**Kick-off: palletizing robot cell for bagged goods**

Our dealers sell to mid-sized packers of flour, sugar and feed who still stack by hand. They want one package: a four-axis palletizing robot arm on a pedestal, with a gripper that takes a whole row. We plan 300 a year.

**The work**
- Payload 180 kg, gripper included. Reach 3,200 mm.
- Each row is three film-wrapped packs of 392 × 286 × 172 mm and 15 kg, side by side, 860 mm long. The tops are soft and uneven.
- Two rows lie side by side on a Euro pallet (800 × 1,200 × 144 mm), 12 mm apart. Place them within ±1 mm.
- The gripper also lays the 800 × 1,200 mm card sheets between layers.
- Pallets stand on the floor, with row centres 1.5 to 2.4 m from the swing axis. Stacks are up to 2,400 mm high, pallet included.
- Six rows a minute, two shifts.
- Pallets may stand anywhere round the robot, so it swings at least half a turn each way.

**The site**
- Clear height 4.2 m. Floor area for the stand 1.5 × 2.3 m, on concrete.
- Dust and wash-down: IP65 for the arm.
- The cabinet supplies a 600 V bus and 24 V. Air is at 6 bar.
- Tool face to ISO 9409-1-160-6-M10, because dealers fit other tools.

**Dealers**
- A fork truck sets the arm on its stand, so the arm alone may weigh 1,500 kg at most.
- One fitter replaces worn lines to the gripper in half an hour.

**Cost and shop**
- Works cost is to stay under €45,000.
- We are machine builders with a small assembly crew. Our mill cannot cover a 900 mm square face in one set-up, and the lathe takes nothing over 300 mm.

The designer's answer:

**What the stack asks of the geometry**

The arm is 350 mm from swing axis to shoulder, 1,250 mm of link arm, 1,350 mm of forearm and 250 mm to the flange, 3,200 mm in all. The shoulder lies 750 mm above the foot. A carried row hangs 648 mm below the flange.

The row must pass over a finished 2,400 mm stack. At 2.4 m radius, with the forearm at its 19° limit of rise, an arm standing on the floor lifts the row's underside to 1,427 mm. It needs 973 mm more. A longer link arm would load the shoulder drive, while a welded pedestal costs little. The pedestal is 1,030 mm high and leaves 57 mm of clearance. A bare pallet at 1.5 m asks for about 98° of forearm dip, and the stops allow 115°.

**Keeping the row level without a pitch motor**

A motor and reducer at the pitch axis, of the size used for the flange, would weigh 25 kg. At 2.6 m that adds 25 × 9.81 × 2.6 = 640 N m to the shoulder, plus another cable pair. Two parallelograms do the job passively: a rear rod from column to elbow crank, and an upper rod from crank to wrist.

A parallelogram fails at its dead point. The crank's levers therefore stand at 37° and 153°, which keeps them at least 18° from line with the arms over the whole travel. The upper rod's smallest lever is 480 × sin 18° = 148 mm. With about 600 N m of wrist moment, the rod carries about 4 kN at rest.

**Driving the elbow, balancing the shoulder**

A drive rod from the column would keep the elbow motor off the arm, but the elbow turns through 180° and a parallelogram cannot pass that on. The motor and reducer sit at the elbow instead: 64 kg, or 785 N m at the shoulder.

With the arm level, the payload asks 180 × 9.81 × 2.6 = 4,590 N m. The arm's own weight about doubles it, to an estimated 9,200 N m. A 5.5 kW motor through 235:1 gives 27 × 235 × 0.85 = 5,390 N m continuously. A larger shoulder motor would break up the set of three equal motors, which the cost limit favours. A counterweight half a metre behind the axis would weigh 6,700 / (9.81 × 0.5) = 1,370 kg, nearly the whole allowance.

An oil and gas cylinder pulls behind the shoulder. Its 60 mm piston and 40 mm rod leave 1,571 mm²; at 203 bar that is 32 kN on a 211 mm lever, or 6,700 N m. Once the gas has cooled it gives about 6,050 N m. The motor holds the remaining 3,150 N m.

**What the other joints need and have**

- **Elbow:** the payload takes 180 × 9.81 × 1.35 = 2,380 N m, and forearm and wrist about 1,000 more. The drive gives 4,590 N m.
- **Swing:** the same motor through 187:1 gives 4,300 N m. With an estimated 3,500 kg m² at full reach that is 1.2 rad/s², so a quarter turn takes 2 × √(1.57 / 1.2) = 2.3 s. Two of them leave over 5 s of a ten-second cycle. The sheet after every second row is a third trip in 20 s, though, and then only (20 − 6 × 2.3) / 3 = 2.1 s a trip are left for lifting and gripping. The sheets must therefore lie close beside the pallet, which shortens two of the six turns.
- **Flange:** 2.2 kW through 80:1 gives 540 N m, for roughly 20 kg m².

All four reducers are bought cycloidal units with their own main bearings. The swing unit is hollow, so its motor stands off centre and drives a 106-tooth gear with a 30-tooth pinion. Each tooth is thinned by 0.12 mm. The resulting play, 0.24 / 132.5 / 53 rad, is 0.11 mm at full reach.

**Stopping after a fault**

A fixed stop cannot allow more than a full turn in total. Two buffers under the column therefore push a steel slider along a groove in the base. The slider moves 42° each way, which allows ±185° of swing.

Crush tubes take the kinetic energy at full load and speed, while the brakes must hold the weight. Swing: 80 kN × 80 mm = 6.4 kJ for an estimated 5.9. A tenth more mass makes that 6.5, so the top speed must fall from 105°/s; at 95 it is 5.3. Shoulder: 80 kN × 48 mm = 3.8 kJ for 3.0, at its top speed of 85°/s. Elbow: 80 kN × 16 mm = 1.3 kJ for 1.1. The pair between forearm and crank takes 1.2, enough for the elbow alone; the shoulder can turn the forearm the same way at the same time, and that case is still to be calculated. They are replaced after a crash.

The three equal motors have brakes of 50 N m, which the shoulder needs. At the swing that is 50 × 187 = 9,350 N m, against the reducer's peak of 9,800; friction and the brake's tolerance can use up that 5%, so its highest torque must be agreed with the maker. At the elbow it is 10,000 against 9,500, but the rotor is an estimated 300 of the 800 kg m² there and takes its share. The reducer feels about 5/8 × (10,000 − 3,380) + 3,380 = 7,500 N m.

**Iron, aluminium and our machine sizes**

At 300 a year, sand casting suits the large hollow shapes: patterns are cheap, and cores form the box sections. Base, column, link arm, rod bracket and crank are ductile iron. They need draft and raised pads where they are machined, and the hollow ones need core openings.

Forearm and wrist housing lie far out and are A356 aluminium. A carbon composite forearm would be lighter, but it needs a mould and bonded metal ends. The casting brings its bosses and stops with it, and the cost target decides for it.

The pedestal is 140 × 6 mm square tube. Welding distorts it, and our mill cannot cover its 960 mm top in one set-up. The robot therefore stands on a separate 18 mm sole plate, skimmed half at a time and bedded level in 3 mm of resin. The base's foot is as wide, and its two set-ups are still to be planned. The 330 mm elbow motor plate is too big for our lathe and has to be milled.

**Gripping soft packs with 12 mm to spare**

Suction seals badly on uneven film, so the row is clamped from its sides. Two moving jaws would each need room to open, and the neighbouring row leaves 12 mm. The rear jaw is fixed: 5 mm of plate and 4 mm of rubber enter that gap, and it locates the row. The front jaw runs on four rail carriages, opens 60 mm and keeps 20 mm in reserve for narrow packs.

A 63 mm cylinder at 5 bar presses with about 1,400 N. At an assumed friction of 0.5 on both faces that holds 1,400 N, against 45 × 9.81 = 441 N of packs. Check valves keep the grip if the air fails.

Four air cylinders with suction cups lift the sheets. The cups span 772 × 912 mm and reach 63 mm below the clamp plates.

**Lines through a turning arm**

The cables rise through a guard tube in the swing axis and twist over 1.1 m of free length. Two conduits follow the arm. The loop from wrist to gripper flexes most, because the flange turns; it lets the flange use only part of its ±350°, and how much is yet to be worked out. It is a separate harness with 1,390 mm free, ended by plugs and push-in fittings, so it changes without opening the arm.

**Building and servicing**

The pedestal is anchored, then the sole plate is levelled. Base, swing reducer and column are joined and bolted down. Shoulder, link arm, elbow, forearm, crank, wrist, rods and balancer follow, then the gripper and last the cables. Two fork pockets on the column carry the arm. The cone round the base comes off sideways in halves to reach the swing stop.

**Against the brief**

- **Payload 180 kg:** met on continuous torque at the gravity-loaded joints, with the balancer charged; the tilting load on the reducers' bearings is to be tested. Gripper and row take about 140 kg.
- **Reach:** met, 3,200 mm.
- **Stack and pallet positions:** reach met, height not shown; 57 mm of clearance with the flange at 2.4 m, and about 10 mm if the row's 91 mm offset puts the flange at 2.49 m. Sag and uneven tops can use that up, so the pedestal must grow; the ceiling leaves 390 mm.
- **Clear height:** met, about 3.81 m at the highest pose.
- **Floor area:** met, 1.3 × 2.0 m.
- **Swing:** met, ±185°.
- **Row gap:** not shown. Plate and pad take 9 of the 12 mm, and two rows 1 mm out leave 1 mm. To be tried with full packs; if they touch, the plate must be thinner.
- **Sheets, tool face, supplies:** met: cups 772 × 912 mm on 800 × 1,200 mm, six M10 on 160 mm, 600 V motors, 5 of 6 bar.
- **Two shifts:** the life of reducers, bearings and tool loop is still to be calculated.
- **Arm mass:** estimated at 1,200 kg; castings may add a tenth. To be weighed.
- **Six rows a minute, ±1 mm, IP65, half-hour line change:** to be tested, the rate with the swing at no more than 95°/s and the shoulder at no more than 85.
- **Works cost:** not costed; to be set against €45,000 before release. Three equal motors, the cast forearm and the welded pedestal serve it.

Trade-offs, and points still open:
- Without gas pressure the shoulder motor cannot hold the loaded arm level, so its brake must. A brake of 36 N m would give 36 × 235 = 8,460 N m before friction, against 9,200; the 50 N m brake gives 11,750. The 2,550 N m in hand catch a sinking arm: with about 2,700 kg m² it reaches 0.34 rad/s in an assumed 0.1 s before the brake grips, and stops within 5° in all. If gas and power fail together at full speed downward, the brake needs at least 3,000 / 2,550 = 1.2 rad. The balancer therefore needs a pressure switch that stops the arm as gas is lost; it isn't in the model yet.
- The shoulder is held to 85°/s. At the elbow's 95°/s it would carry 3.7 kJ and leave its buffers only about 4% in hand. At 85 it carries 3.7 × (85 / 95)² = 3.0 kJ, or 3.3 with everything a tenth heavier; a longer stroke would drive the rear rod into the shoulder motor.
- The elbow folds to 161° only with the link arm raised to 46° or more.
- Two threaded holes in the forearm have little or no floor. For IP65 they must be shallower or get thicker bosses.
- Stress at the link arm's foot, estimated at up to 100 MPa in work, needs a strain-gauge test.

design.py (build123d, millimetres) builds the pieces and their assembly, and ends with product, the parts list, where each made piece names the folder of its shop programs. Its other words: bodies: what moves as one, the first standing still; joins: how the copies of a body hold; joints: a tree, each at 0 in the pose drawn; stops: copies that meet at the end of a range; loops: pins that close a linkage; couples: gears, screws, belts and cables; followers: pushed along until they touch; order: each copy with the way it comes from, and how far; show: about six seconds of the product at work; stands: false if it is held, hung or bolted down; mounted: what a wall, door or bench holds; prop: only held or worked on; pushed: stays until it is moved on; in_place: wound, tied or threaded where it sits; yearly: how many are made in a year; spec: the ratings, loads, sizes and flows of such a product; drives: what moves each axis; tools: tool points with their payload; harnesses: wires and cables with their ends, holds and runs, cut to length. Part 1 of 5:

FILE: design.py
"""Four-axis palletizing robot, 180 kg at 3200 mm, on a pedestal and with a row gripper."""
import math
from bisect import bisect
from functools import cache
from itertools import accumulate
from typing import NamedTuple

from build123d import *


X, Y, Z = Vector(1, 0, 0), Vector(0, 1, 0), Vector(0, 0, 1)
ORIGIN = Vector(0, 0, 0)
PITCH = {3: 0.5, 4: 0.7, 5: 0.8, 6: 1.0, 8: 1.25, 10: 1.5, 12: 1.75, 16: 2.0, 20: 2.5, 24: 3.0}  # ISO 261 coarse
CLEAR = {3: 3.4, 4: 4.5, 5: 5.5, 6: 6.6, 8: 9, 10: 11, 12: 13.5, 16: 17.5, 20: 22, 24: 26}  # ISO 273 medium
HEAD = {3: 5.5, 4: 7, 5: 8.5, 6: 10, 8: 13, 10: 16, 12: 18, 16: 24, 20: 30}  # ISO 4762
HEX_KEY = {3: 2.5, 4: 3, 5: 4, 6: 5, 8: 6, 10: 8, 12: 10, 16: 14, 20: 17}
SINK = {m: (math.ceil(head + 1.5), m + 1) for m, head in HEAD.items()}  # counterbores: diameter, depth
DRILL_POINT = 140
LEAD_IN = 0.8
SPIGOT_PLAY, CUP_PRESS, SHAFT_PRESS = 0.1, 0.06, 0.04
BOND_PLAY, BORED_BOND_PLAY = 0.2, 0.08  # in a milled and in a bored seat, filled with retaining compound
DOWEL_PLAY, PIN_FLOAT = 0.05, 1  # a pin in its slot: across, and each way along
DRAFT = 2
LEAN_OF_DRAFT = math.tan(math.radians(DRAFT))


class Holes(NamedTuple):
    """Like holes in one face. kind: clear, tap, ream, bore (H7, boring head) or seat (H7, milled round)."""
    at: list
    out: Vector
    d: float
    depth: float
    kind: str = "clear"
    blind: bool = False
    sink: tuple = (0, 0)
    fine: float = 0

    @property
    def pitch(self):
        return self.fine or PITCH[self.d]


class PinSlot(NamedTuple):
    """A blind slot that points at a pilot or a round pin: the pin in it sets the angle, and leaves the distance free."""
    at: Vector
    out: Vector
    along: Vector
    width: float
    depth: float


def polar(radius, angle):
    return radius * math.cos(math.radians(angle)), radius * math.sin(math.radians(angle))


def side_point(xz, y=0):
    """A point of the side view, at a depth y."""
    return Vector(xz[0], y, xz[1])


def facing(at, out):
    return Plane(origin=at, x_dir=Y if abs(Vector(out).X) > 1e-6 and abs(Vector(out).Y) < 1e-6 else X if abs(Vector(out).X) < 1e-6 else Z, z_dir=out)


def circle_of(centre, out, d, count, start=None):
    """Evenly spaced points; they straddle the x axis unless start gives the first one's angle."""
    first = 180 / count if start is None else start
    return [facing(centre, out).from_local_coords(polar(d / 2, first + 360 * k / count)) for k in range(count)]


def points_on(centre, out, spots):
    return [facing(centre, out).from_local_coords(spot) for spot in spots]


def corners(width, height):
    return [(u * width / 2, v * height / 2) for u, v in ((1, 1), (-1, 1), (-1, -1), (1, -1))]


def tapped(at, out, size, depth):
    return Holes(at, out, size, depth, "tap", True)


def seat(at, out, d, depth, blind=True):
    return Holes([Vector(at)], out, d, depth, "seat", blind)


def dowel_hole(at, out, d, depth):
    return Holes([Vector(at)], out, d, depth, "ream", True)


def dowel_slot(centre, out, offset):
    """For a dowel that stands at this offset from a pilot's centre."""
    return PinSlot(Vector(centre) + offset, out, offset.normalized(), DOWEL[0] + DOWEL_PLAY, DOWEL[1] / 2 + 1)


# ---------------------------------------------------------------- axes
FOOT_Z = 1030
SHOULDER_OUT, SHOULDER_UP = 350, 750
LINK_LENGTH, FOREARM_LENGTH = 1250, 1350
FLANGE_OUT, FLANGE_DOWN = 250, 250
LEAN = -1
FRONT_REACH, FRONT_ANGLE = 480, 37
FRONT_LEVER = polar(FRONT_REACH, FRONT_ANGLE)  # crank and wrist, to the pins of the upper rod
REAR_LEVER = polar(520, 153)  # crank and column, to the pins of the rear rod
FRONT_BOSS_Y, REAR_BOSS_Y = 150, 175


# ---------------------------------------------------------------- motors and reducers
class Motor(NamedTuple):
    side: float
    corner_d: float
    flange: float
    length: float
    pilot_d: float
    circle: float
    screw: int
    shaft_d: float
    shaft: float
    key: float
    bore: float
    sockets: tuple  # power and resolver, behind the flange face
    hand: int  # the way the sockets are turned


MAIN_MOTOR = Motor(190, 240, 16, 360, 180, 215, 12, 32, 58, 10, 164, (300, 258), 1)  # IEC 60072 flange FF215
WRIST_MOTOR = Motor(120, 150, 12, 225, 110, 130, 8, 24, 50, 8, 98, (98, 134), -1)  # IEC 60072 flange FF130
MOTOR_PILOT, KEY_PROUD = 4, 3  # DIN 6885 A keys
SOCKET_RISE, SOCKET_REACH = 22, 42  # angled M23 sockets


class Reducer(NamedTuple):
    d: float
    flange: float
    body_d: float
    spigot: float
    body: float
    length: float  # from the case's seat to the carrier's face
    case_screws: tuple  # circle, count, size
    sunk: bool
    carrier_screws: tuple
    through: bool  # the carrier's screws pass through it into the driven link
    pilot_d: float
    shaft_d: float
    ratio: int
    dowel: float  # from the axis, on the carrier's face


SWING = Reducer(520, 50, 450, 10, 125, 135, (486, 20, 16), False, (300, 12, 20), False, 200, 150, 53, 150)
SHOULDER = Reducer(464, 85, 390, 45, 85, 90, (428, 16, 16), True, (190, 12, 20), True, 120, 56, 235, 95)
ELBOW = Reducer(330, 55, 270, 8, 72, 78, (300, 16, 12), False, (140, 12, 16), True, 80, 52, 200, 88)
WRIST = Reducer(224, 45, 180, 5, 65, 72, (202, 12, 8), False, (70, 8, 10), False, 40, 38, 80, 56)
CARRIER_PILOT, CARRIER_RECESS = 5, 3
RING_PINS = 40  # each bought unit has a spur stage ahead of its discs, and pins to suit its ratio; neither is drawn
DOWEL = (10, 24)
GASKET_BORE, GASKET_SHEET = 154, 1.25  # under the pilots of the swing reducer and its motor, squeezed by a fifth
O_RING_CORD = 2.65  # ISO 3601, squeezed by a sixth
OIL_WAY = 6  # from each plug to the reducer's discs
GAUGE_PIN, GAUGE_LIFT, NOTCH = 4, 2, (8, 2)  # a mastering gauge's pin rests this far off its notch; the notch's width and depth
SHOULDER_GAUGE, ELBOW_GAUGE = polar(190, 270), polar(129, 180)  # over their notches at A2 = -90 and A3 = 90


# ---------------------------------------------------------------- hard stops
class Buffer(NamedTuple):
    """A steel tube that folds up at a steady force, and is renewed after a crash."""
    d: float
    length: float
    stroke: float
    newtons: float


# At rated load, reach and speed, rotors included, the swing carries 5.9 kJ, the shoulder 3.0 and the elbow 1.1; their buffers take 6.4, 3.8 and 1.3
SWING_BUFFER, SHOULDER_BUFFER, ELBOW_BUFFER = (Buffer(40, length, stroke, 80000) for length, stroke in ((130, 80), (85, 48), (40, 16)))
BUFFER = Buffer(32, 60, 30, 40000)  # between forearm and crank: it takes the elbow's energy more softly, to spare the rear rod
BUFFER_STUD, BUFFER_LUG, BUFFER_SEAT = (10, 12), 46, 50  # a lug carries a buffer on each side; its thickness, and the width of a seat
OVERRUN = 1  # each stop is met this many degrees past its axis's range
SPLAY = 15  # the long buffers lean inward, so that they follow their circle
A2_RANGE, A3_RANGE, DIP_RANGE = (-129, 0), (-19, 161), (-19, 115)  # the forearm's dip below the level is A2 + A3


def buffer_thread(at, out):
    return tapped([Vector(at)], out, BUFFER_STUD[0], BUFFER_STUD[1] + 2)


def buffer_pair(centre, across):
    return [buffer_thread(centre + out * (BUFFER_LUG / 2), out) for out in (across, -across)]


def splayed_pair(centre, lug):
    """The threads in both flanks of a wedge whose thick end looks toward -y."""
    return [buffer_thread(centre + X * (hand * lug / 2), Vector(*polar(1, 90 - hand * (90 - SPLAY)))) for hand in (1, -1)]


# ---------------------------------------------------------------- pedestal
FLOOR_PLATE = (1300, 2000, 20)
PEDESTAL, TOP_PLATE = 960, 25
SOLE_PLATE, SOLE_PLATE_STOCK, RESIN_BED = 18, 20, 3  # the robot's face is a plate machined by itself, and bedded level in resin on the weldment
TOP_PLATE_Z = FOOT_Z - SOLE_PLATE - RESIN_BED - TOP_PLATE
TUBE, TUBE_WALL, TUBE_RADIUS = 140, 6, 12
LEG_LENGTH = TOP_PLATE_Z - FLOOR_PLATE[2]
RAIL_LENGTH = PEDESTAL - 2 * TUBE
LEG_OUT, RAIL_Z = (PEDESTAL - TUBE) / 2, (FLOOR_PLATE[2] + TUBE / 2, TOP_PLATE_Z - TUBE / 2)
PEDESTAL_OPENING, SOLE_OPENING = 660, 820
ANCHOR_HOLES = Holes(points_on((0, 0, FLOOR_PLATE[2]), Z, corners(1160, 1860) + corners(1160, 620)), Z, CLEAR[20], FLOOR_PLATE[2])
TUBE_VENT = Holes([Vector(0, TUBE / 2, 200)], Y, 6, TUBE_WALL)

# ---------------------------------------------------------------- base
FOOT_RADIUS, FOOT_HEIGHT, FOOT_PAD, FOOT_PAD_OUT = 480, 105, 52, 505
FOOT_ROOM, FOOT_SKIN_Z, TUNNEL = 425, FOOT_HEIGHT - 18, 120
FOOT_BOLT_CIRCLE, FOOT_RIB_TURN = 920, 14.5
FOOT_BOLT_SPOTS = [polar(FOOT_BOLT_CIRCLE / 2, 45 + 90 * k + turn) for k in range(4) for turn in (-8, 8)]
FOOT_PIN_SPOTS = [polar(FOOT_BOLT_CIRCLE / 2, angle) for angle in (45, 225)]
FOOT_PIN, SWORD_HEAD, SWORD_SHANK, FOOT_BOLT = (20, 40), 22, 12, (24, 100)
COLUMN_SEAT_Z = 340
NECK_Z, NECK_D, NECK_PLATE = COLUMN_SEAT_Z - SWING.length, 400, 30
NOSE_X, NOSE_WIDTH, NOSE_HEIGHT = -490, 260, 84
CABLE_TUBE = (110, 96, 255)  # outside, bore, length
CABLE_TUBE_Z = NECK_Z - 22
CLAMP_HEIGHT, CLAMP_SPAN, CLAMP_FOOT, CLAMP_PAD = 38, 76, (30, 90, 8), (34, 92)
BASE_CLAMP = Vector(-260, 0, 80)  # holds the cable set inside the foot, level with its tunnel
CONE = (415, 363, 106, 338, 2)  # radius below and above, heights, sheet
CONE_LEAN = math.degrees(math.atan2(CONE[0] - CONE[1], CONE[3] - CONE[2]))
CONE_SEAM, SEAM_GAP, STAY_TURN = 18, 0.15, 3  # degrees: the cone's halves come off sideways; a stay stands on each side of each seam
STAY, STAY_TOE, STAY_TOP, STAY_SCREW_X, CONE_SCREW_Z = (24, 5), 316, 304, (328, 348), (140, 290)
GAUGE_SPOT, DATUM_Z, DATUM_D, DATUM_TIP = polar(350, 180), 332, (16, 25), (12, 16)  # at zero swing the gauge's pin finds a hole in a post on the base
DATUM_PAD_Z = FOOT_HEIGHT + 7

# trailing stop: the buffers on the column's dog push a slider along a greased groove, whose ends stop it just past either end of the swing
TRACK_RADIUS, TRACK_WIDTH, TRACK_Z, TRACK_WALL, GROOVE = 296, 116, 242, 16, (60, 28)
SLIDER_SPREAD, SLIDER_TRAVEL, SLIDER_PLAY, SLIDER_HEAD = 10, 42, 0.4, (40, 50, 108)  # degrees each way; the head's width, thickness and height
TRACK_SPREAD, TRACK_COVER, COVER_SLOT = SLIDER_SPREAD + SLIDER_TRAVEL, 15, 45
DOG_RADIUS, DOG, DOG_Z = 292, (46, 60), 275


def clamp_spots(centre, out, along):
    """The two screws of a conduit clamp lie across the conduit."""
    across = Vector(out).cross(Vector(along).normalized())
    return [Vector(centre) + across * (way * CLAMP_SPAN / 2) for way in (-1, 1)]


FOOT_BOLTS = Holes(points_on((0, 0, FOOT_PAD + 2), Z, FOOT_BOLT_SPOTS), Z, CLEAR[24], FOOT_PAD + 2, sink=(54, 2))
FOOT_PIN_HOLE = dowel_hole(FOOT_PIN_SPOTS[0], -Z, FOOT_PIN[0], 30)
FOOT_PIN_SLOT = PinSlot(Vector(FOOT_PIN_SPOTS[1]), -Z, FOOT_PIN_HOLE.at[0].normalized(), FOOT_PIN[0], FOOT_PIN_HOLE.depth)
BASE_CARRIER_HOLES = Holes(circle_of((0, 0, NECK_Z - NECK_PLATE), -Z, *SWING.carrier_screws[:2]), -Z, CLEAR[20], NECK_PLATE, sink=(34, 2))
BASE_SEATS = [seat((0, 0, NECK_Z), Z, SWING.pilot_d, 6), seat((0, 0, NECK_Z - 6), Z, CABLE_TUBE[0], NECK_Z - 6 - CABLE_TUBE_Z)]
BASE_DRAIN = Holes([Vector(CABLE_TUBE[0] / 2 + 11, 0, NECK_Z - NECK_PLATE)], -Z, 10, NECK_PLATE - BASE_SEATS[0].depth, "tap", fine=1)  # reached through the pedestal
BASE_DOWEL_SLOT = dowel_slot(Z * NECK_Z, Z, X * SWING.dowel)
BASE_CLAMP_HOLES = tapped(clamp_spots(BASE_CLAMP, -Z, X), -Z, 6, 14)
STAY_ANGLES = [CONE_SEAM + half + turn for half in (0, 180) for turn in (STAY_TURN, 180 - STAY_TURN)]
BASE_STAY_HOLES = Holes([Vector(*polar(x, angle), FOOT_HEIGHT) for angle in STAY_ANGLES for x in STAY_SCREW_X], Z, 6, FOOT_HEIGHT - FOOT_SKIN_Z, "tap")
BOX_SCREW_SPOTS = [(y, z) for y in (-74, 74) for z in (37, 61)]
BASE_BOX_HOLES = tapped(points_on((NOSE_X, 0, 0), X, BOX_SCREW_SPOTS), -X, 6, 14)
BASE_DATUM_HOLE = Holes([Vector(*GAUGE_SPOT, DATUM_PAD_Z)], Z, DATUM_D[0], DATUM_PAD_Z - FOOT_SKIN_Z, "ream")
TRACK_SCREW_SPOTS = [polar(TRACK_RADIUS + side * (TRACK_WIDTH + GROOVE[0]) / 4, 90 + turn) for side in (-1, 1) for turn in range(-48, 49, 16)]
BASE_TRACK_HOLES = tapped(points_on(Z * TRACK_Z, Z, TRACK_SCREW_SPOTS), Z, 12, 23)
BASE_EARTH_HOLES = [tapped([Vector(NOSE_X + 24, 116, NOSE_HEIGHT)], Z, 6, 14),
                    tapped([Vector(NOSE_X + 14, NOSE_WIDTH / 2 - 50 * LEAN_OF_DRAFT, 56)], Y, 6, 14)]
TOP_PLATE_EARTH = tapped([Vector(-PEDESTAL / 2, 215, TOP_PLATE / 2)], -X, 6, 14)
TOP_PLATE_BOLTS = Holes(points_on((0, 0, TOP_PLATE), Z, FOOT_BOLT_SPOTS), Z, 24, TOP_PLATE, "tap")
SOLE_PLATE_PINS = [Holes([at], Z, d, SOLE_PLATE, "ream") for at, d in zip(points_on((0, 0, SOLE_PLATE), Z, FOOT_PIN_SPOTS), (FOOT_PIN[0], SWORD_SHANK))]

# connector box: two folded sheets, welded tight all round; its back wall lies on x = 0, and its lid looks toward -x
BOX_WIDTH, BOX_Z, BOX_DEPTH, BOX_SHEET, SHELL_SHEET = 300, (6, 236), (160, 110), 3, 2
BOX_LEAN = math.degrees(math.atan2(BOX_DEPTH[0] - BOX_DEPTH[1], BOX_Z[1] - BOX_Z[0]))
BOX_ENTRY, ENTRY_FLANGE, TRUNK_D = (46, 42), (172, 54, 6), 35  # the entry's diameter and height
SHELF_Z, SHELF_DEPTH, SHELF_OPENING, SHELF_OPENING_X = 88, 138, (50, 110, 12), -62  # parts the 600 V terminals from the board
LID, LID_WINDOW, LID_CORNER, LID_GASKET, GASKET_SQUEEZE = (294, 226), (252, 184), 10, 3, 0.2
CLINCH_HOLE, CLINCH_BODY = {4: 5.4, 5: 6.4}, {4: 7.9, 5: 8.7}  # self-clinching nuts
BOARD = (160, 90, 1.6)
BOARD_Z, BOARD_STANDOFF, BOARD_HOLES = 162, 10, [(x, y) for x in (-75, 0, 75) for y in (-40, 40)]
RESOLVER_PLUG_X, RESOLVER_PLUG_Y = (-54, -18, 18, 54), -30
DATA_NETS = ("+24V", "GND", "BUS_A", "BUS_B")
LID_SCREW_SPOTS = [(u, v) for u in (-137, 0, 137) for v in (-103, 0, 103) if u or v]
POWER_INLET = Vector(-86, BOX_WIDTH / 2, 46)
POWER_INLET_CUTOUT, POWER_INLET_SCREWS = (80, 44), corners(96, 34)
EARTH_NUT, EARTH_LUG = (5, 8, 4.7), 1
ROUND_INLETS = {"data": (Vector(-62, -BOX_WIDTH / 2, 185), 25), "tool": (Vector(-85, -BOX_WIDTH / 2, 125), 16), "air": (Vector(-95, -BOX_WIDTH / 2, 45), 16)}

# ---------------------------------------------------------------- column
RIM_RADIUS, RIM_Z, DECK_RADIUS, DECK_Z = 435, (345, 365), 315, 430
RIM_FLAT = RIM_RADIUS - 6  # where the casting's two tooling feet are milled off
GEAR_ROOM = (440, 409)  # diameter, ceiling
GEAR_MODULE, PINION_TEETH, GEAR_TEETH, BACKLASH = 2.5, 30, 106, 0.12
GEAR_CENTRES = GEAR_MODULE * (PINION_TEETH + GEAR_TEETH) / 2
GEAR_Z, GEAR_WIDTH, GEAR_PILOT, GEAR_BORE = 376, 26, (176, 5), 118
GEAR_HOLES = Holes(circle_of((0, 0, GEAR_WIDTH), Z, 150, 8), Z, CLEAR[8], GEAR_WIDTH, sink=SINK[8])
PINION_WIDTH, PINION_HUB = 30, 55
SWING_MOTOR = Vector(-GEAR_CENTRES, 0, DECK_Z + 5)
TUBE_SEAL = (CABLE_TUBE[0], 130, 12)  # DIN 3760
A2 = (SHOULDER_OUT, SHOULDER_UP)
CHEEK_RADIUS, CHEEK_Y, CHEEK_OPENING = 248, (35, 150), 236
CHEEK_TOP = SHOULDER_UP + CHEEK_RADIUS - 4  # a flat for the riser, which the casting stands on while its underside is milled
BRACKET_D, BRACKET_PLATE, BRACKET_CIRCLE, BRACKET_COUNT = 340, 22, 296, 12
BALANCER_PIVOT, BALANCER_Y, LUG_GAP, LUG_WALL, LUG_RADIUS = (-420, 660), -230, 184, 38, 70
LUG_FACES = (BALANCER_Y - LUG_GAP / 2 - LUG_WALL, BALANCER_Y + LUG_GAP / 2 + LUG_WALL)
BALANCER_PIN, PIN_FLANGE, PIN_CIRCLE = 40, (86, 8), 66
BALANCER_BEARING, BALANCER_EYE_D = (BALANCER_PIN, 68, 38), 92  # SL04 5008 PP
NIPPLE_THREAD, GREASE_WAY = (10, 1, 5.5), (9, 4)  # DIN 71412 A; along a pin, and across it to the bearing's groove
TRUNNION_WIDTH, TRUNNION_SHOULDER, TRUNNION_PLAY = 172, 48, 0.3  # the pins' shoulders locate the balancer, clear of the lugs' cast faces
STOP_RADIUS, STOP_ANGLE = 260, 215
SHOULDER_STOP = side_point(A2, CHEEK_Y[0]) + side_point(polar(STOP_RADIUS, STOP_ANGLE))
STOP_WAY = side_point(polar(1, STOP_ANGLE + 90))
STOP_BLOCK, STOP_HEIGHT, STOP_SCREW_X, STOP_DOWEL = (140, 45, 84), 138, (-50, 50), (20, 35)
FORK_TUBE, FORK_LENGTH, FORK_Z, FORK_PLATE = (200, 100, 8), 415, 556, (440, 614, 15)
FORK_PAD, FORK_PAD_SIZE, FORK_SCREW_X = (-262, 472), (370, 56), (-150, -50, 50, 150)
FORK_PADS = [(side_point(FORK_PAD, -LUG_FACES[0] * out.Y), out) for out in (-Y, Y)]
RIM_CLAMP, DECK_CLAMP, TRUNK_CLAMP = Vector(388, -18, RIM_Z[1] + 4), Vector(215, -70, DECK_Z + 3), Vector(96, 125, 780)
RIM_CLAMP_WAY = Vector(*polar(1, 230))
COLUMN_CLAMPS = [(RIM_CLAMP, Z, RIM_CLAMP_WAY, 8), (DECK_CLAMP, Z, Y, 11), (TRUNK_CLAMP, -X, Y, 24)]  # each pad: face, out, along, depth
SHORT_POST, LONG_POST = 25, 50

COLUMN_CASE_HOLES = tapped(circle_of((0, 0, COLUMN_SEAT_Z), -Z, *SWING.case_screws[:2]), -Z, 16, 34)
COLUMN_UNDER_SEATS = [seat((0, 0, COLUMN_SEAT_Z), -Z, SWING.body_d, SWING.spigot + 1), seat((0, 0, GEAR_ROOM[1]), -Z, TUBE_SEAL[1], TUBE_SEAL[2])]
COLUMN_MOTOR_SEAT = seat(SWING_MOTOR, Z, MAIN_MOTOR.pilot_d, MOTOR_PILOT + 1)
COLUMN_MOTOR_HOLES = tapped(circle_of(SWING_MOTOR, Z, MAIN_MOTOR.circle, 4), Z, 12, 17)
COLUMN_CLAMP_HOLES = [tapped(clamp_spots(at, out, along), out, 6, 14) for at, out, along, _ in COLUMN_CLAMPS]
DOG_THREADS = splayed_pair(Vector(0, -DOG_RADIUS, DOG_Z + BUFFER_SEAT / 2), DOG[1])
COLUMN_GAUGE_HOLE = Holes([Vector(*GAUGE_SPOT, RIM_Z[1])], Z, 8, RIM_Z[1] - RIM_Z[0], "tap", sink=(22, 1))
COLUMN_OIL_HOLE = Holes([Vector(20, -150, DECK_Z)], Z, 16, DECK_Z - GEAR_ROOM[1], "tap", sink=(28, 2), fine=1.5)
CHEEK_CASE_HOLES = tapped(circle_of(side_point(A2, CHEEK_Y[0]), -Y, *SHOULDER.case_screws[:2]), -Y, 16, 36)
CHEEK_SEAT = seat(side_point(A2, CHEEK_Y[0]), -Y, SHOULDER.body_d, SHOULDER.spigot + 1)
CHEEK_STOP_HOLES = [tapped([SHOULDER_STOP + STOP_WAY * x for x in STOP_SCREW_X], -Y, 20, 31), dowel_hole(SHOULDER_STOP, -Y, STOP_DOWEL[0], 19)]
CHEEK_BRACKET_SEAT = seat(side_point(A2, CHEEK_Y[1]), Y, CHEEK_OPENING, 9)
CHEEK_BRACKET_HOLES = tapped(circle_of(side_point(A2, CHEEK_Y[1]), Y, BRACKET_CIRCLE, BRACKET_COUNT), Y, 12, 26)
BRACKET_DOWEL = side_point((BRACKET_CIRCLE / 2, 0), CHEEK_Y[1])
CHEEK_DOWEL = dowel_hole(side_point(A2) + BRACKET_DOWEL, Y, DOWEL[0], 13)
LUG_BORES = [Holes([side_point(BALANCER_PIVOT, y)], out, TRUNNION_SHOULDER, LUG_WALL, "bore") for y, out in zip(LUG_FACES, (-Y, Y))]
LUG_HOLES = [tapped(circle_of(side_point(BALANCER_PIVOT, y), out, PIN_CIRCLE, 4), out, 8, 15) for y, out in zip(LUG_FACES, (-Y, Y))]
COLUMN_FORK_HOLES = [tapped([at + X * x for x in FORK_SCREW_X], out, 16, 24) for at, out in FORK_PADS]

# ---------------------------------------------------------------- link arm: z runs from the shoulder to the elbow
LINK_ROWS = [  # z, half width, half width of the flat outer face, outer y, inner y
    (-220, 28, 12, -190, -66), (-205, 84, 36, -215, -64), (-165, 148, 62, -245, -64), (-100, 197, 84, -272, -64), (0, 220, 96, -295, -64),
    (110, 204, 92, -312, -66), (230, 168, 78, -323, -76), (430, 138, 58, -334, -96), (700, 120, 48, -340, -120), (960, 112, 50, -332, -150),
    (1090, 120, 56, -324, -165), (1180, 148, 68, -312, -167), (1250, 160, 74, -298, -167), (1330, 139, 62, -274, -167),
    (1385, 86, 38, -252, -167), (1408, 26, 11, -238, -168)]
LINK_WALL, LINK_ROOM_AHEAD = 12, {-100: 32, 0: 29, 110: 12}  # the room keeps clear of the balancer's eye
FOOT_FACE_Y, FOOT_FLOOR_Y, FOOT_HUB_D = CHEEK_Y[0] - SHOULDER.length, -103, 456
FOREARM_FACE_Y, ELBOW_PLATE = -62, 18
HEAD_FACE_Y, HEAD_FLOOR_Y, HEAD_HUB_D = FOREARM_FACE_Y - ELBOW_PLATE - ELBOW.length, -202, 250
FOOT_ARCH, HEAD_SCOOP, FLOOR_BLEND = ((0, -150), 200), ((-70, 1305), 180), 30  # centre and radius; the walls' blend into both floors
BALANCER_LEVER, EYE_SLOT, EAR_RADIUS, EAR_FACE_Y = polar(220, 186), 60, 48, -300
EAR_RELIEF = [(-300, 170), (-182, 85, 30), (-182, -20, 60), (-205, -100), (-300, -100)]  # behind the far ear; the wall beside it takes the balancer's pull into the floor
LINK_PAD_Y, LINK_PADS, LINK_BOSSES = -338, (190, 1040), (530, 700)
LINK_LUGS = [Vector(180, -205, z) for z in (955, 1005)]
FOOT_CLAMP, HEAD_CLAMP = Vector(0, FOOT_FLOOR_Y - 5, -20), Vector(-20, HEAD_FLOOR_Y - 5, 1195)
NOSE = [(170, 0), (280, 0, 3), (268, 34, 14), (170, 95)]  # along the face that meets a shoulder buffer, and behind it
NOSE_FACE = Vector(STOP_RADIUS, BUFFER_LUG / 2).rotate(Axis.Z, -SPLAY).Y + SHOULDER_BUFFER.length
LINK_SPARE_HOLES = Holes(points_on((0, LINK_PAD_Y + 4, 380), -Y, corners(40, 56)), -Y, 10, 22, "tap")  # for the user's fittings
ELBOW_LUG = Vector(0, -92, LINK_LENGTH - 200)  # carries the elbow's two buffers
LINK_BUFFER_HOLES = buffer_pair(ELBOW_LUG, X)
LINK_GAUGE_SPOTS = [side_point(SHOULDER_GAUGE, FOOT_FLOOR_Y), side_point(ELBOW_GAUGE, HEAD_FLOOR_Y) + Z * LINK_LENGTH]
LINK_GAUGE_HOLES = [tapped(LINK_GAUGE_SPOTS, -Y, 8, 12), Holes(LINK_GAUGE_SPOTS, -Y, GAUGE_PIN + 1, 34)]
LINK_EARTH_HOLE = tapped([Vector(70, FOOT_FLOOR_Y, -110)], -Y, 6, 14)
LINK_FOOT_HOLES = [seat((0, FOOT_FACE_Y, 0), Y, SHOULDER.pilot_d, 6), tapped(circle_of((0, FOOT_FACE_Y, 0), Y, *SHOULDER.carrier_screws[:2]), Y, 20, 34)]
LINK_HEAD_HOLES = [seat((0, HEAD_FACE_Y, LINK_LENGTH), Y, ELBOW.pilot_d, 6), tapped(circle_of((0, HEAD_FACE_Y, LINK_LENGTH), Y, *ELBOW.carrier_screws[:2]), Y, 16, 28)]
LINK_DOWEL_SLOTS = [dowel_slot(pilot.at[0], Y, X * reducer.dowel) for (pilot, _), reducer in ((LINK_FOOT_HOLES, SHOULDER), (LINK_HEAD_HOLES, ELBOW))]
LINK_PAD_HOLES = [tapped(clamp_spots((0, LINK_PAD_Y, z), -Y, Z), -Y, 6, 14) for z in LINK_PADS]
LINK_FLOOR_HOLES = [tapped(clamp_spots(at, -Y, Z), -Y, 6, 14) for at in (FOOT_CLAMP, HEAD_CLAMP)]
EAR_BORE = Holes([side_point(BALANCER_LEVER, EAR_FACE_Y)], -Y, BALANCER_PIN, 138, "bore")
EAR_HOLES = tapped(circle_of(EAR_BORE.at[0], -Y, PIN_CIRCLE, 4), -Y, 8, 15)

# balancer: x runs from its trunnions to the rod's eye
BALANCER_D, BALANCER_X, PISTON_D, PISTON_ROD_D, PISTON_X = 160, (-190, 140, 465), 60, 40, (75, 125)
MANIFOLD_X, ACCUMULATOR = (342, 458), (100, 190, 106)  # accumulators: diameter, length, off the axis
HOOD_Y, HOOD_X, HOOD_SHEET = -95, (345, 470, 620), 3
HOOD_PATH = [(-25, -160), (HOOD_Y - HOOD_SHEET / 2, -106), (HOOD_Y - HOOD_SHEET / 2, 106), (-25, 160)]
HOOD_NOSE = [(HOOD_X[1], -98), (HOOD_X[2], -75, 55), (HOOD_X[2], 98, 55), (HOOD_X[1], 98)]
HOOD_SPOTS = [(sum(MANIFOLD_X) / 2 + u, v) for u, v in corners(80, 70)]

# ---------------------------------------------------------------- forearm: x runs from the elbow to the pitch axis
FOREARM_ROWS = [  # x, lower z, upper z, half width, fullness
    (-190, -26, 26, 40, 5), (-182, -62, 62, 50, 5), (-160, -108, 106, 54, 6), (-110, -164, 158, 55, 6), (-50, -200, 186, 55, 6), (10, -212, 195, 55, 6),
    (150, -176, 194, 55, 6), (263, -114, 183, 55, 5), (368, -65, 170, 56, 5), (505, -30, 152, 57, 4), (655, -17, 130, 58, 4),
    (945, -26, 87, 58, 4), (1216, -44, 52, 58, 4), (1350, -45, 45, 58, 4)]
FOREARM_WALL, FOREARM_ROOM_X, FOREARM_BORE = 9, (150, 1296), 250
CRANK_BEARING, CRANK_Y = (280, 330, 24), (80, 140)
CRANK_NIP = 1  # the bearings stand proud of journal and hub, so that the two rings clamp them and close their preload
JOURNAL_D, JOURNAL_Y = CRANK_BEARING[0] + SHAFT_PRESS, CRANK_Y[1] + CRANK_NIP - 2 * CRANK_BEARING[2]  # m6; the hub is H7
CRANK_HUB_D, CRANK_RING, JOURNAL_CIRCLE, CRANK_CIRCLE = 384, 8, 265, 356
ELBOW_SPIGOT = (262, 12)
PITCH_BEARING, PITCH_BOSS = (40, 68, 19), (108, 70)  # 32008 X; the boss's diameter and half length
PITCH_SEAL = (50, PITCH_BEARING[1], 8)  # DIN 3760 AS, outside each bearing
PITCH_SHOULDER = PITCH_BOSS[1] - PITCH_SEAL[2] - 2
CABLE_WINDOW, CORE_WINDOWS, CORE_WINDOW_D = ((360, 12), 64), [(780, 46), (1190, 8)], 44
WINDOW_BEAD, WINDOW_BEAD_Y = (64, 124), (36, 52)  # the wall thickens inward round each core window: diameters at its crest and foot, and their y
ANVIL, ANVIL_Y = (54, 54), ELBOW_LUG.Y - BUFFER_SEAT / 2  # two cast anvils meet the elbow's buffers
SADDLE, SADDLE_RADIUS = (54, 100, 52), 188
ANVIL_WAYS = [side_point(polar(1, limit - 180 + hand * OVERRUN)) for limit, hand in zip(A3_RANGE, (-1, 1))]
ANVILS = [way * (LINK_LENGTH - ELBOW_LUG.Z - 4) + way.cross(Y) * (hand * ((BUFFER_LUG + ANVIL[1]) / 2 + ELBOW_BUFFER.length + 1)) + Y * ANVIL_Y
          for way, hand in zip(ANVIL_WAYS, (-1, 1))]
LEVEL_RADIUS, LEVEL_ANGLE, LEVEL_LUG = 240, -25, (60, BUFFER_LUG)  # its two buffers meet anvils on the crank, and end the forearm's rise and dip
LEVEL_WAY = side_point(polar(1, LEVEL_ANGLE + 90))
LEVEL_STOP = side_point(polar(LEVEL_RADIUS - 3, LEVEL_ANGLE), CRANK_Y[1] - 10)
LEVEL_THREADS = [buffer_thread(side_point(polar(LEVEL_RADIUS, LEVEL_ANGLE), LEVEL_STOP.Y) + out * (BUFFER_LUG / 2) + (out * LEAN_OF_DRAFT - Y) * (BUFFER_SEAT / 2),
                               (out + Y * LEAN_OF_DRAFT).normalized()) for out in (LEVEL_WAY, -LEVEL_WAY)]
LEVEL_ANVIL = [(120, 0), (262, 0, 5), (262, 30, 14), (120, 120)]
ARCH_CLAMPS = [Vector(270, FOREARM_FACE_Y, z) for z in (192, 100)]
BEAM_CLAMPS, BEAM_CLAMP_WAY = [side_point(spot, -66) for spot in ((495, 100), (1085, 16))], side_point(polar(1, -20))
FOREARM_CASE_HOLES = tapped(circle_of((0, FOREARM_FACE_Y, 0), -Y, *ELBOW.case_screws[:2]), -Y, 12, 31)
FOREARM_NEAR_HOLES = [seat((0, FOREARM_FACE_Y, 0), -Y, ELBOW_SPIGOT[0], ELBOW_SPIGOT[1] + 1), FOREARM_CASE_HOLES,
                      *(tapped(clamp_spots(at, -Y, X), -Y, 6, 14) for at in ARCH_CLAMPS)]
BEAM_CLAMP_HOLES = tapped([spot for at in BEAM_CLAMPS for spot in clamp_spots(at, -Y, BEAM_CLAMP_WAY)], -Y, 6, 14)
JOURNAL_HOLES = tapped(circle_of((0, CRANK_Y[1], 0), Y, JOURNAL_CIRCLE, 8), Y, 6, 14)
PITCH_SEATS = [seat((FOREARM_LENGTH, way * PITCH_BOSS[1], 0), Y * way, PITCH_BEARING[1] - CUP_PRESS, PITCH_BOSS[1] - PITCH_SHOULDER + PITCH_BEARING[2]) for way in (-1, 1)]
PITCH_PASSAGE = 56
PITCH_GREASE_HOLES = [Holes([X * FOREARM_LENGTH + out * (PITCH_BOSS[0] / 2)], out, NIPPLE_THREAD[0], (PITCH_BOSS[0] - PITCH_PASSAGE) / 2 + 1, "tap", fine=NIPPLE_THREAD[1])
                      for out in (-Z, Z)]  # a nipple below; the plug above is taken out while greasing
CRANK_SEAT = seat((0, CRANK_Y[1], 0), Y, CRANK_BEARING[1], CRANK_Y[1] - JOURNAL_Y)
CRANK_RING_HOLES = tapped(circle_of((0, CRANK_Y[1], 0), Y, CRANK_CIRCLE, 8), Y, 6, 14)
CRANK_LEVER_HOLE = Holes([side_point(polar(340, FRONT_ANGLE), CRANK_Y[1] - 22)], Y, 16, CRANK_Y[1] - CRANK_Y[0] - 25)

# ---------------------------------------------------------------- rods
ROD_TUBE, ROD_BEARING = (55, 5), (30, 55, 34)  # SL04 5006 PP
EYE_D, EYE_WIDTH, EYE_NECK, EYE_SPIGOT, EYE_FLOOR, EYE_PASSAGE = 94, 50, 130, 45, 19, 48
ROD_BOSS_RADIUS, ROD_BOSS, PIN_POST, PIN_SPIGOT, PIN_FOOT, PIN_COLLAR = 48, 70, 58, (ROD_BEARING[0], 24), (56, 4), (40, 14)
REAR_BOSS, REAR_POST, REAR_SPIGOT = 76, 72, (40, 36)  # the rear rod takes 45 kN when the forearm runs onto the crank's anvils
EYE_HOLES = [seat((0, 0, EYE_WIDTH / 2), Z, ROD_BEARING[1] + BORED_BOND_PLAY, EYE_WIDTH / 2 + EYE_FLOOR), Holes([Vector(0, 0, EYE_WIDTH / 2)], Z, EYE_PASSAGE, EYE_WIDTH),
             tapped(circle_of((0, 0, EYE_WIDTH / 2), Z, 78, 4), Z, 5, 15)]
FRONT_PIN, REAR_PIN = side_point(FRONT_LEVER, FRONT_BOSS_Y), side_point(REAR_LEVER, REAR_BOSS_Y)


def rod_pin_holes(at):
    """The seat of a rod's pin, and under it the thread of the screw that clamps pin and bearing."""
    d, length = REAR_SPIGOT if at == REAR_PIN else PIN_SPIGOT
    return [seat(at, Y, d, length + 1), tapped([at - Y * (length + 1)], Y, 12, 24)]


BRACKET_TOP = CHEEK_Y[1] + BRACKET_PLATE
BRACKET_SCREWS = Holes(circle_of((0, BRACKET_TOP, 0), Y, BRACKET_CIRCLE, BRACKET_COUNT), Y, CLEAR[12], BRACKET_PLATE, sink=(SINK[12][0], 8))
BRACKET_HOLES = [seat((0, BRACKET_TOP, 0), Y, MAIN_MOTOR.pilot_d, BRACKET_PLATE + 8, False), BRACKET_SCREWS,
                 tapped(circle_of((0, BRACKET_TOP, 0), Y, MAIN_MOTOR.circle, 4), Y, 12, 17),
                 Holes([BRACKET_DOWEL + Y * BRACKET_PLATE], Y, DOWEL[0], BRACKET_PLATE, "ream"), *rod_pin_holes(REAR_PIN)]

# ---------------------------------------------------------------- wrist: origin on the pitch axis
WRIST_PLATE, WRIST_SPIGOT, TOOL_FLANGE = 15, (164, 8), (200, 28)
WRIST_SEAT_Z = -FLANGE_DOWN + TOOL_FLANGE[1] + WRIST.length + WRIST_PLATE
BOWL_ROWS = [(-122, 138, 362, 112, 2), (-70, 98, 368, 119, 2.2), (0, 72, 380, 125, 2.4), (60, 66, 397, 132, 2.5), (135, 66, 424, 140, 2.5)]  # z, rear x, front x, half width, fullness
BOWL_ROOM_ROWS = [(-98, 150, 350, 100, 2), (-60, 116, 356, 107, 2.2), (0, 90, 367, 112, 2.5), (60, 128, 384, 119, 2.6), (150, 170, 416, 128, 2.5)]
BOWL_RIM = ((0, 52), (430, 120))
CLEVIS_GAP, CLEVIS_EAR, CLEVIS_FACE, CLEVIS_RADIUS = 76, 112, 125, 54
PITCH_SHAFT_D = PITCH_SEAL[0]
PITCH_SHIM = (25, 35, 1)  # DIN 988, picked to give the taper bearings their preload
WRIST_CLAMP, LOOP_CLAMP = Vector(FLANGE_OUT - 15, -135, -42), Vector(FLANGE_OUT + 128, 10, -84)
LOOP_CLAMP_WAY = Vector(0, *polar(1, 155))
COUPLING_SHEET, COUPLING_Y, COUPLING_SPOTS = 2, (-112, 45), ((-66, -20), (-94, -20))  # the tool loop plugs into a bracket under its clamp
COUPLING_PATH = [(15, COUPLING_SHEET / 2), (-19, COUPLING_SHEET / 2), (-19, -36)]
WRIST_CASE_HOLES = tapped(circle_of((FLANGE_OUT, 0, WRIST_SEAT_Z), -Z, *WRIST.case_screws[:2]), -Z, 8, 23)
WRIST_SEAT = seat((FLANGE_OUT, 0, WRIST_SEAT_Z), -Z, WRIST_SPIGOT[0], WRIST_SPIGOT[1] + 1)
CLEVIS_BORES = [Holes([out * CLEVIS_FACE], out, PITCH_SHAFT_D, CLEVIS_FACE - CLEVIS_GAP, "bore") for out in (Y, -Y)]
CLEVIS_HOLES = tapped(circle_of((0, CLEVIS_FACE, 0), Y, 72, 4), Y, 8, 20)
WRIST_CLAMP_HOLES = tapped(clamp_spots(WRIST_CLAMP, -Y, X), -Y, 6, 14)
LOOP_CLAMP_HOLES = tapped(clamp_spots(LOOP_CLAMP, X, LOOP_CLAMP_WAY), X, 6, 14)
ISO_CIRCLE, ISO_PILOT = 160, (100, 8)  # ISO 9409-1-160-6-M10
GAUGE_HOLDER, GAUGE_HOLDER_Z, HOLDER_SCREW_Z = (90, 20, 8), 50, (13, 35)  # keyed in a groove of the reducer's case; heights from that case's seat
HOLDER_RADIUS, FLANGE_GAUGE_Z = WRIST.d / 2 - 3, WRIST.length + TOOL_FLANGE[1] / 2
FLANGE_NOTCH = X * (NOTCH[1] - (TOOL_FLANGE[0] + NOTCH[0]) / 2)

# ---------------------------------------------------------------- gripper: origin in the flange face
SPACER, ADAPTER, POST = 35, (300, 20), (40, 110)
POST_SPOTS = corners(240, 240)
BAR, BAR_TOP, BAR_END, BAR_FLAT = (700, 25, 80), -SPACER - ADAPTER[1] - POST[1], 29, 500
BAR_BOTTOM = BAR_TOP - BAR[2]
INNER_BAR_Y, OUTER_BAR_Y = POST_SPOTS[0][1], 360
BEAM, BEAM_LENGTH, BEAM_X, SLOT_PITCH, SLOT_LIP = 80, 820, 310, 40, 4.5  # slot 8 profile
RAIL, RAIL_SCREW_X, CARRIAGE, CARRIAGE_SPOTS = (280, 20, 17.5), range(0, 241, 60), (77.5, 63, 30), corners(40, 53)  # ISO 12090 size 20 profile rail
CARRIAGE_PITCH = 80  # two carriages on each rail carry the front jaw
JAW_X, JAW_BAR, JAW_TOP, JAW_STROKE = 145, (70, 1000, 20), -360, (-20, 60)  # 20 are left for the plates' spring and for soft or narrow packs
HANGER, HANGER_ARM = (60, 70, BAR_BOTTOM - CARRIAGE[2] - JAW_TOP), 31
JAW_POST, JAW_POST_SCREW_X = (JAW_BAR[0], BAR[1], BAR_BOTTOM - JAW_TOP), (-20, 20)  # the rear jaw is fixed: it locates the row, and needs only its own 9 beside the row set down before
JAW_CYLINDER, CYLINDER_SPOTS, CYLINDER_Z, CYLINDER_X = (76, 129, 63, 16), corners(56.5, 56.5), -300, 70  # ISO 21287, 63 x 80
JAW_ROD_END = 8 - JAW_STROKE[0]  # the standard's rod stands 8 out when it is home
CYLINDER_ANGLE = (60, 100, 12, 80)  # legs, wall, length
JAW_LUG = (40, 50, 80)
PACK = (392, 286, 172)
PACK_Y, PACK_Z = (-196, 91, 378), -648
PAD_SHEET, PLATE_SHEET, PLATE_RADIUS, PLATE_LENGTH, PLATE_GAP = 4, 5, 8, 526, 8
PLATE_BOTTOM, PLATE_KNEE, SLIT, SLIT_PITCH = -636, -462, (6, 85), 105
PLATE_X, PLATE_TOP = PACK[0] / 2 + PAD_SHEET + PLATE_SHEET / 2, JAW_TOP - JAW_BAR[2] - PLATE_SHEET / 2
PLATE_PATH = [(PLATE_X, PLATE_BOTTOM), (PLATE_X, PLATE_KNEE), (PLATE_X - 10, PLATE_TOP), (JAW_X - 25, PLATE_TOP)]
PLATE_Y, PLATE_SCREW_Y = (PLATE_LENGTH + PLATE_GAP) / 2, (-210, -105, 0, 105, 210)
PICKER_OUT, PICKER_BLOCK, PICKER_SLOT = 50, (45, 40, 170), (10, 90)  # the cups land 14 inside the edges of a Euro pallet's 800 x 1200 sheet
PICKER_BARREL, PICKER_CAP, PICKER_STROKE = (21.3, 348), (27, 17), 280  # ISO 6432, 20 x 280: the cups reach 63 below the clamp plates
TIE_MOUNT, TIE_MOUNT_Y = (28, 1.5, 6), 280  # side, plate, height
HOOK_X, HOOK_D, HOOK_BEND = 230, 18, 36
HOOK_PATH = [(0, 0), (85, 0), (135, 75), (320, 75), (320, 3)]
VALVE_PLATE, VALVES, VALVE_SPOTS = (180, 235, 10), (124, 100, 70), corners(100, 76)
VALVE_BOTTOM, LOOP_END_Z, FITTING_X, FITTING_SPAN = -360, -145, -198, 72

# ================================================================ features
def boss(at, out, d, length, mode=Mode.ADD):
    """A cylinder that starts at a point and runs along out."""
    with Locations(facing(at, out)):
        Cylinder(d / 2, length, align=(Align.CENTER, Align.CENTER, Align.MIN), mode=mode)


def pad(face, out, d, depth, stock=0, draft=False):
    """A round cast pad behind a machined face, which stock raises."""
    lean = LEAN_OF_DRAFT * draft
    spin([(0, -depth), (d + 2 * lean * depth, -depth), (d - 2 * lean * stock, stock), (0, stock)], facing(face, out))


def oblong_pad(face, out, along, size, depth, stock=0, mode=Mode.ADD):
    """A drafted oblong cast pad behind a machined face, which stock raises."""
    grown = LEAN_OF_DRAFT * depth
    with BuildSketch(Plane(Vector(face) - out * depth, x_dir=along, z_dir=out), mode=Mode.PRIVATE) as root:
        RectangleRounded(size[0] + 2 * grown, size[1] + 2 * grown, 8 + grown)
    extrude(root.sketch, depth + stock, dir=out, taper=DRAFT, mode=mode)


def clamp_pad(face, out, along, depth, stock=0, mode=Mode.ADD):
    oblong_pad(face, out, along, CLAMP_PAD, depth, stock, mode)


def block(x, y, z, mode=Mode.ADD):
    """A box between two values on each axis."""
    with Locations((min(x), min(y), min(z))):
        Box(*(abs(b - a) for a, b in (x, y, z)), align=Align.MIN, mode=mode)


def path(points, closed=False):
    """Lines through (u, v) or (u, v, corner radius)."""
    spots, runs = [Vector(p[0], p[1]) for p in points], []
    for k, (spot, given) in enumerate(zip(spots, points)):
        if len(given) < 3 or not closed and k in (0, len(points) - 1):
            runs.append([spot])
            continue
        back, on = (spots[k - 1] - spot).normalized(), (spots[(k + 1) % len(spots)] - spot).normalized()
        half = math.radians(back.get_angle(on)) / 2
        reach = given[2] / math.tan(half)
        runs.append([spot + back * reach, spot + (back + on).normalized() * (given[2] / math.sin(half) - given[2]), spot + on * reach])
    edges = []
    for run, following in zip(runs, runs[1:] + runs[:closed]):
        edges += [Edge.make_three_point_arc(*run)] if len(run) == 3 else []
        edges.append(Edge.make_line(run[-1], following[0]))
    return Wire(edges)


def outline(points):
    face = Face(path(points, closed=True))
    return face if face.normal_at().Z > 0 else -face


def lever(a, radius_a, b, radius_b):
    """Two circles and the tangents between them."""
    a, b = Vector(*a), Vector(*b)
    way = (b - a).normalized()
    spread = math.degrees(math.acos((radius_a - radius_b) / (b - a).length))
    left, right = way.rotate(Axis.Z, spread), way.rotate(Axis.Z, -spread)
    return Face(Wire([Edge.make_line(a + right * radius_a, b + right * radius_b), Edge.make_three_point_arc(b + right * radius_b, b + way * radius_b, b + left * radius_b),
                      Edge.make_line(b + left * radius_b, a + left * radius_a), Edge.make_three_point_arc(a + left * radius_a, a - way * radius_a, a + right * radius_a)]))


def wedge(radius, width, lug):
    """The plan of a lug with splayed flanks, which stands on the y axis with its thick end outward."""
    lean = math.copysign(math.tan(math.radians(SPLAY)), radius)
    flank = [(lug / 2 + lean * off, radius + off) for off in (-width / 2, width / 2)]
    return outline(flank + [(-x, y) for x, y in flank[::-1]])


def track_slot(spread, width):
    """A slot with round ends on the trailing stop's circle, to both sides of the y axis."""
    def spot(out, along, hand):
        return Vector(TRACK_RADIUS + out * width / 2, along * width / 2).rotate(Axis.Z, 90 + hand * spread)

    return Face(Wire([edge for way in (1, -1) for edge in (Edge.make_three_point_arc(spot(way, 0, -way), spot(way, 0, 0), spot(way, 0, way)),
                                                           Edge.make_three_point_arc(spot(way, 0, way), spot(0, way, way), spot(-way, 0, way)))]))


def track_wall(z0, z1, width0, width1, mode=Mode.ADD):
    """A drafted wall or groove along the trailing stop's track, with its width at each of two heights."""
    half, turned = [(width0 / 2, z0), (width1 / 2, z1)], Rot(0, 0, 90 - TRACK_SPREAD)
    with BuildPart(mode=Mode.PRIVATE) as wall:
        revolve(turned * Pos(TRACK_RADIUS, 0) * (Plane.XZ * outline(half + [(-u, z) for u, z in half[::-1]])), Axis.Z, 2 * TRACK_SPREAD)
        for hand in (-1, 1):
            end = Rot(0, 0, 90 + hand * TRACK_SPREAD) * Pos(TRACK_RADIUS, 0) * Rot(0, 0, 90 - 90 * hand)
            revolve(end * (Plane.XZ * outline([(0, z0), *half, (0, z1)])), Axis(end.position, Z), 180)
    add(wall.part, mode=mode)


def apex(before, centre, radius, after):
    """The corner of an anticlockwise outline whose rounding lies about a centre."""
    centre = Vector(*centre)
    a, b = (Vector(*spot[:2]) - centre for spot in (before, after))
    n, m = (v.normalized().rotate(Axis.Z, hand * math.degrees(math.acos(radius / v.length))) for v, hand in ((a, 1), (b, -1)))
    corner = centre + (n + m) * (radius / (1 + n.dot(m)))
    return [before, (corner.X, corner.Y, radius), after]


def bent_section(points, sheet, radius):
    """The section of a bent strip whose middle runs through the points."""
    spots = [Vector(*p) for p in points]
    ways = [(b - a).normalized() for a, b in zip(spots, spots[1:])]
    sides = {1: [], -1: []}
    for spot, before, after in zip(spots, ways[:1] + ways, ways + ways[-1:]):
        mitre, turn = Z.cross(before + after) / (1 + before.dot(after)), before.cross(after).Z
        for hand, side in sides.items():
            corner = spot + mitre * (hand * sheet / 2)
            side.append((corner.X, corner.Y, radius + sheet * (turn * hand < 0)) if abs(turn) > 1e-6 else (corner.X, corner.Y))
    return outline(sides[-1] + sides[1][::-1])


def slab(face, y0, y1, mode=Mode.ADD, edge=0):
    """A face of the side view, extruded from y0 to y1, with its rims rounded by edge."""
    solid = Solid.extrude(Plane.XZ.offset(-y0) * face, Y * (y1 - y0))
    add(solid.fillet(edge, [e for e in solid.edges() if e.bounding_box().size.Y < 1e-3]) if edge else solid, mode=mode)


def drafted_slab(face, y0, parting, y1):
    """A face of the side view at the parting, drafted toward y0 and y1."""
    for end in (y0, y1):
        sketch = Plane.XZ.offset(-parting) * face
        extrude(sketch if end < parting else -sketch, abs(end - parting), taper=DRAFT)


def spin(profile, plane=Plane.XY, mode=Mode.ADD):
    """Revolves (diameter, z) or (diameter, z, corner radius) about the plane's normal."""
    half = plane.location * (Plane.XZ * outline([(p[0] / 2, *p[1:]) for p in profile]))
    revolve(half, Axis(plane.origin, plane.z_dir), mode=mode)


def sleeve(bore, d, z0, z1, mode=Mode.ADD):
    spin([(bore, z0), (d, z0), (d, z1), (bore, z1)], mode=mode)


def drill_size(holes):
    """Diameter and full depth of the drill that starts a hole."""
    if holes.kind == "tap":
        return round(holes.d - holes.pitch + 0.01, 1), holes.depth + 2.5 * holes.pitch * holes.blind
    return (holes.d - 0.25, holes.depth + 2 * holes.blind) if holes.kind == "ream" else (holes.d, holes.depth)


def drill(*patterns):
    cutters = []
    for holes in patterns:
        r, (sink_d, sink) = holes.d / 2, holes.sink
        if sink:
            wall = [(0, 1), (sink_d / 2, 1), (sink_d / 2, -sink), (r, -sink)]
        elif holes.kind in ("ream", "bore", "seat"):
            wall = [(0, 0), (r + LEAD_IN, 0), (r, -LEAD_IN)]
        else:
            wall = [(0, 0), (r, 0)]
        floor = [(r, -holes.depth), (0, -holes.depth)]
        if holes.blind and holes.kind in ("tap", "ream"):
            core, deep = drill_size(holes)
            floor[1:] = [(core / 2, -holes.depth), (core / 2, -deep), (0, -deep - core / 2 / math.tan(math.radians(DRILL_POINT / 2)))]
        cutter = Solid.revolve(Plane.XZ * outline(wall + floor), 360, Axis.Z)
        cutters += [facing(at, holes.out).location * cutter for at in holes.at]
    add(cutters, mode=Mode.SUBTRACT)


def slot_outline(slot, width, depth=0):
    """A pin slot's outline, for any width and at any depth under its mouth."""
    return Plane(slot.at - slot.out * depth, x_dir=slot.along, z_dir=slot.out) * lever((-PIN_FLOAT, 0), width / 2, (PIN_FLOAT, 0), width / 2)


def cut_slots(*slots):
    for slot in slots:
        extrude(slot_outline(slot, slot.width), slot.depth, dir=-slot.out, mode=Mode.SUBTRACT)
        loft([slot_outline(slot, slot.width + 2 * LEAD_IN), slot_outline(slot, slot.width, LEAD_IN)], ruled=True, mode=Mode.SUBTRACT)


def even(rows, count):
    """Rows at even steps, on curves that pass through the given ones and never overshoot them."""
    steps = [math.hypot(b[0] - a[0], max(abs(v - u) for u, v in zip(a[1:], b[1:]))) for a, b in zip(rows, rows[1:])]
    rates = [[(v - u) / h for u, v in zip(a, b)] for a, b, h in zip(rows, rows[1:], steps)]
    slopes = [rates[0], *([2 * p * q / (p + q) if p * q > 0 else 0 for p, q in zip(a, b)] for a, b in zip(rates, rates[1:])), rates[-1]]
    out = []
    for i in range(count):
        s, k = i * sum(steps) / (count - 1), 0
        while k < len(steps) - 1 and s > steps[k]:
            s, k = s - steps[k], k + 1
        t, h = s / steps[k], steps[k]
        out.append([(1 + 2 * t) * (1 - t) ** 2 * a + t * (1 - t) ** 2 * h * p + t * t * (3 - 2 * t) * b + t * t * (t - 1) * h * q
                    for a, b, p, q in zip(rows[k], rows[k + 1], slopes[k], slopes[k + 1])])
    return out


def full_section(x, y0, y1, half, fullness):
    """An outline across X, between an ellipse (2) and a rectangle (6), drafted from its parting at z = 0."""
    middle, wide, lean, edges = (y0 + y1) / 2, (y1 - y0) / 2, LEAN_OF_DRAFT * half, []
    turns = [k * math.pi / 400 for k in range(401)]
    rise = [0, *(math.sin(t) ** (2 / fullness) for t in turns[1:-1]), 0]
    for high in (half, -half):
        fine = [Vector(x, middle + (wide - lean * r) * math.copysign(abs(math.cos(t)) ** (2 / fullness), math.cos(t)), high * r) for t, r in zip(turns, rise)]
        run = [0, *accumulate((b - a).length for a, b in zip(fine, fine[1:]))]
        spots = [(bisect(run, run[-1] * k / 16) - 1, run[-1] * k / 16) for k in range(1, 16)]
        points = [fine[0], *(fine[i] + (fine[i + 1] - fine[i]) * ((s - run[i]) / (run[i + 1] - run[i])) for i, s in spots), fine[-1]]
        ways = [Vector(0, -lean, way * high).normalized() * (run[-1] / 16) for way in (1, -1)]
        edges.append(Edge.make_spline(points, ways, parameters=list(range(17)), scale=False))
    return Wire(edges)


def link_section(z, half, flat, outer, inner):
    """The link arm's section: a slightly crowned outer face between two creases, full flanks, and a crowned inner face."""
    deep, crown = inner - outer, 0.05
    flank = [(flat, outer + crown * flat), (0.96 * half, outer + 0.2 * deep), (1.06 * half, outer + 0.22 * deep), (1.02 * half, inner - 0.15 * deep),
             (1.04 * half, inner - crown * half), (0.7 * half, inner - crown * 0.7 * half)]
    front, rear = ([Vector(way * x, y, z) for x, y in flank] for way in (1, -1))
    return Wire([Edge.make_bezier(rear[0], Vector(0, outer - crown * flat, z), front[0]), Edge.make_bezier(*front),
                 Edge.make_bezier(front[-1], Vector(0, inner + crown * 0.7 * half, z), rear[-1]), Edge.make_bezier(*rear[::-1])])


def gear_outline(teeth):
    """Involute spur teeth of 20 degrees, with a tooth on the x axis."""
    pitch = GEAR_MODULE * teeth / 2
    base, root, tip = pitch * math.cos(math.radians(20)), pitch - 1.25 * GEAR_MODULE, pitch + 1.1 * GEAR_MODULE

    def involute(radius):
        angle = math.acos(min(base / radius, 1))
        return math.tan(angle) - angle

    def spot(radius, tooth, hand):
        half = (math.pi * GEAR_MODULE / 2 - BACKLASH) / (2 * pitch) + involute(pitch) - involute(radius)
        return Vector(*polar(radius, 360 * tooth / teeth + hand * math.degrees(half)))

    start, edges = max(base, root), []
    for k in range(teeth):
        for hand in (-1, 1):
            edges.append(Edge.make_three_point_arc(*(spot(r, k, hand) for r in (start, pitch, tip))))
            edges += [Edge.make_line(spot(root, k, hand), spot(start, k, hand))] if start > root else []
        edges += [Edge.make_line(spot(tip, k, -1), spot(tip, k, 1)), Edge.make_line(spot(root, k, 1), spot(root, k + 1, -1))]
    return Face(Wire(edges))


class Turned(NamedTuple):
    """A turned piece along z. steps: (diameter, z where it ends), from start upward; bores likewise, with 0 where it is solid."""
    start: float
    steps: list
    bores: list = ()
    holes: list = ()


def stepped(start, steps, inside=False):
    """The (diameter, z) corners of a row of steps, each outside edge with its lead-in."""
    way, points, z0 = (-1 if inside else 1), [], start
    for k, (d, z1) in enumerate(steps):
        for z, up, other in ((z0, 1, steps[k - 1][0] if k else None), (z1, -1, steps[k + 1][0] if k + 1 < len(steps) else None)):
            proud = d and (other is None or way * (d - other) > 2 * LEAD_IN)
            points += [(d - way * 2 * LEAD_IN, z), (d, z + up * LEAD_IN)][::up] if proud else [(d, z)]
        z0 = z1
    return points


def turn(piece):
    spin(stepped(piece.start, piece.steps) + stepped(piece.start, piece.bores or [(0, piece.steps[-1][1])], True)[::-1])
    if piece.holes:
        drill(*piece.holes)


def turned(piece):
    with BuildPart() as part:
        turn(piece)
    return part.part
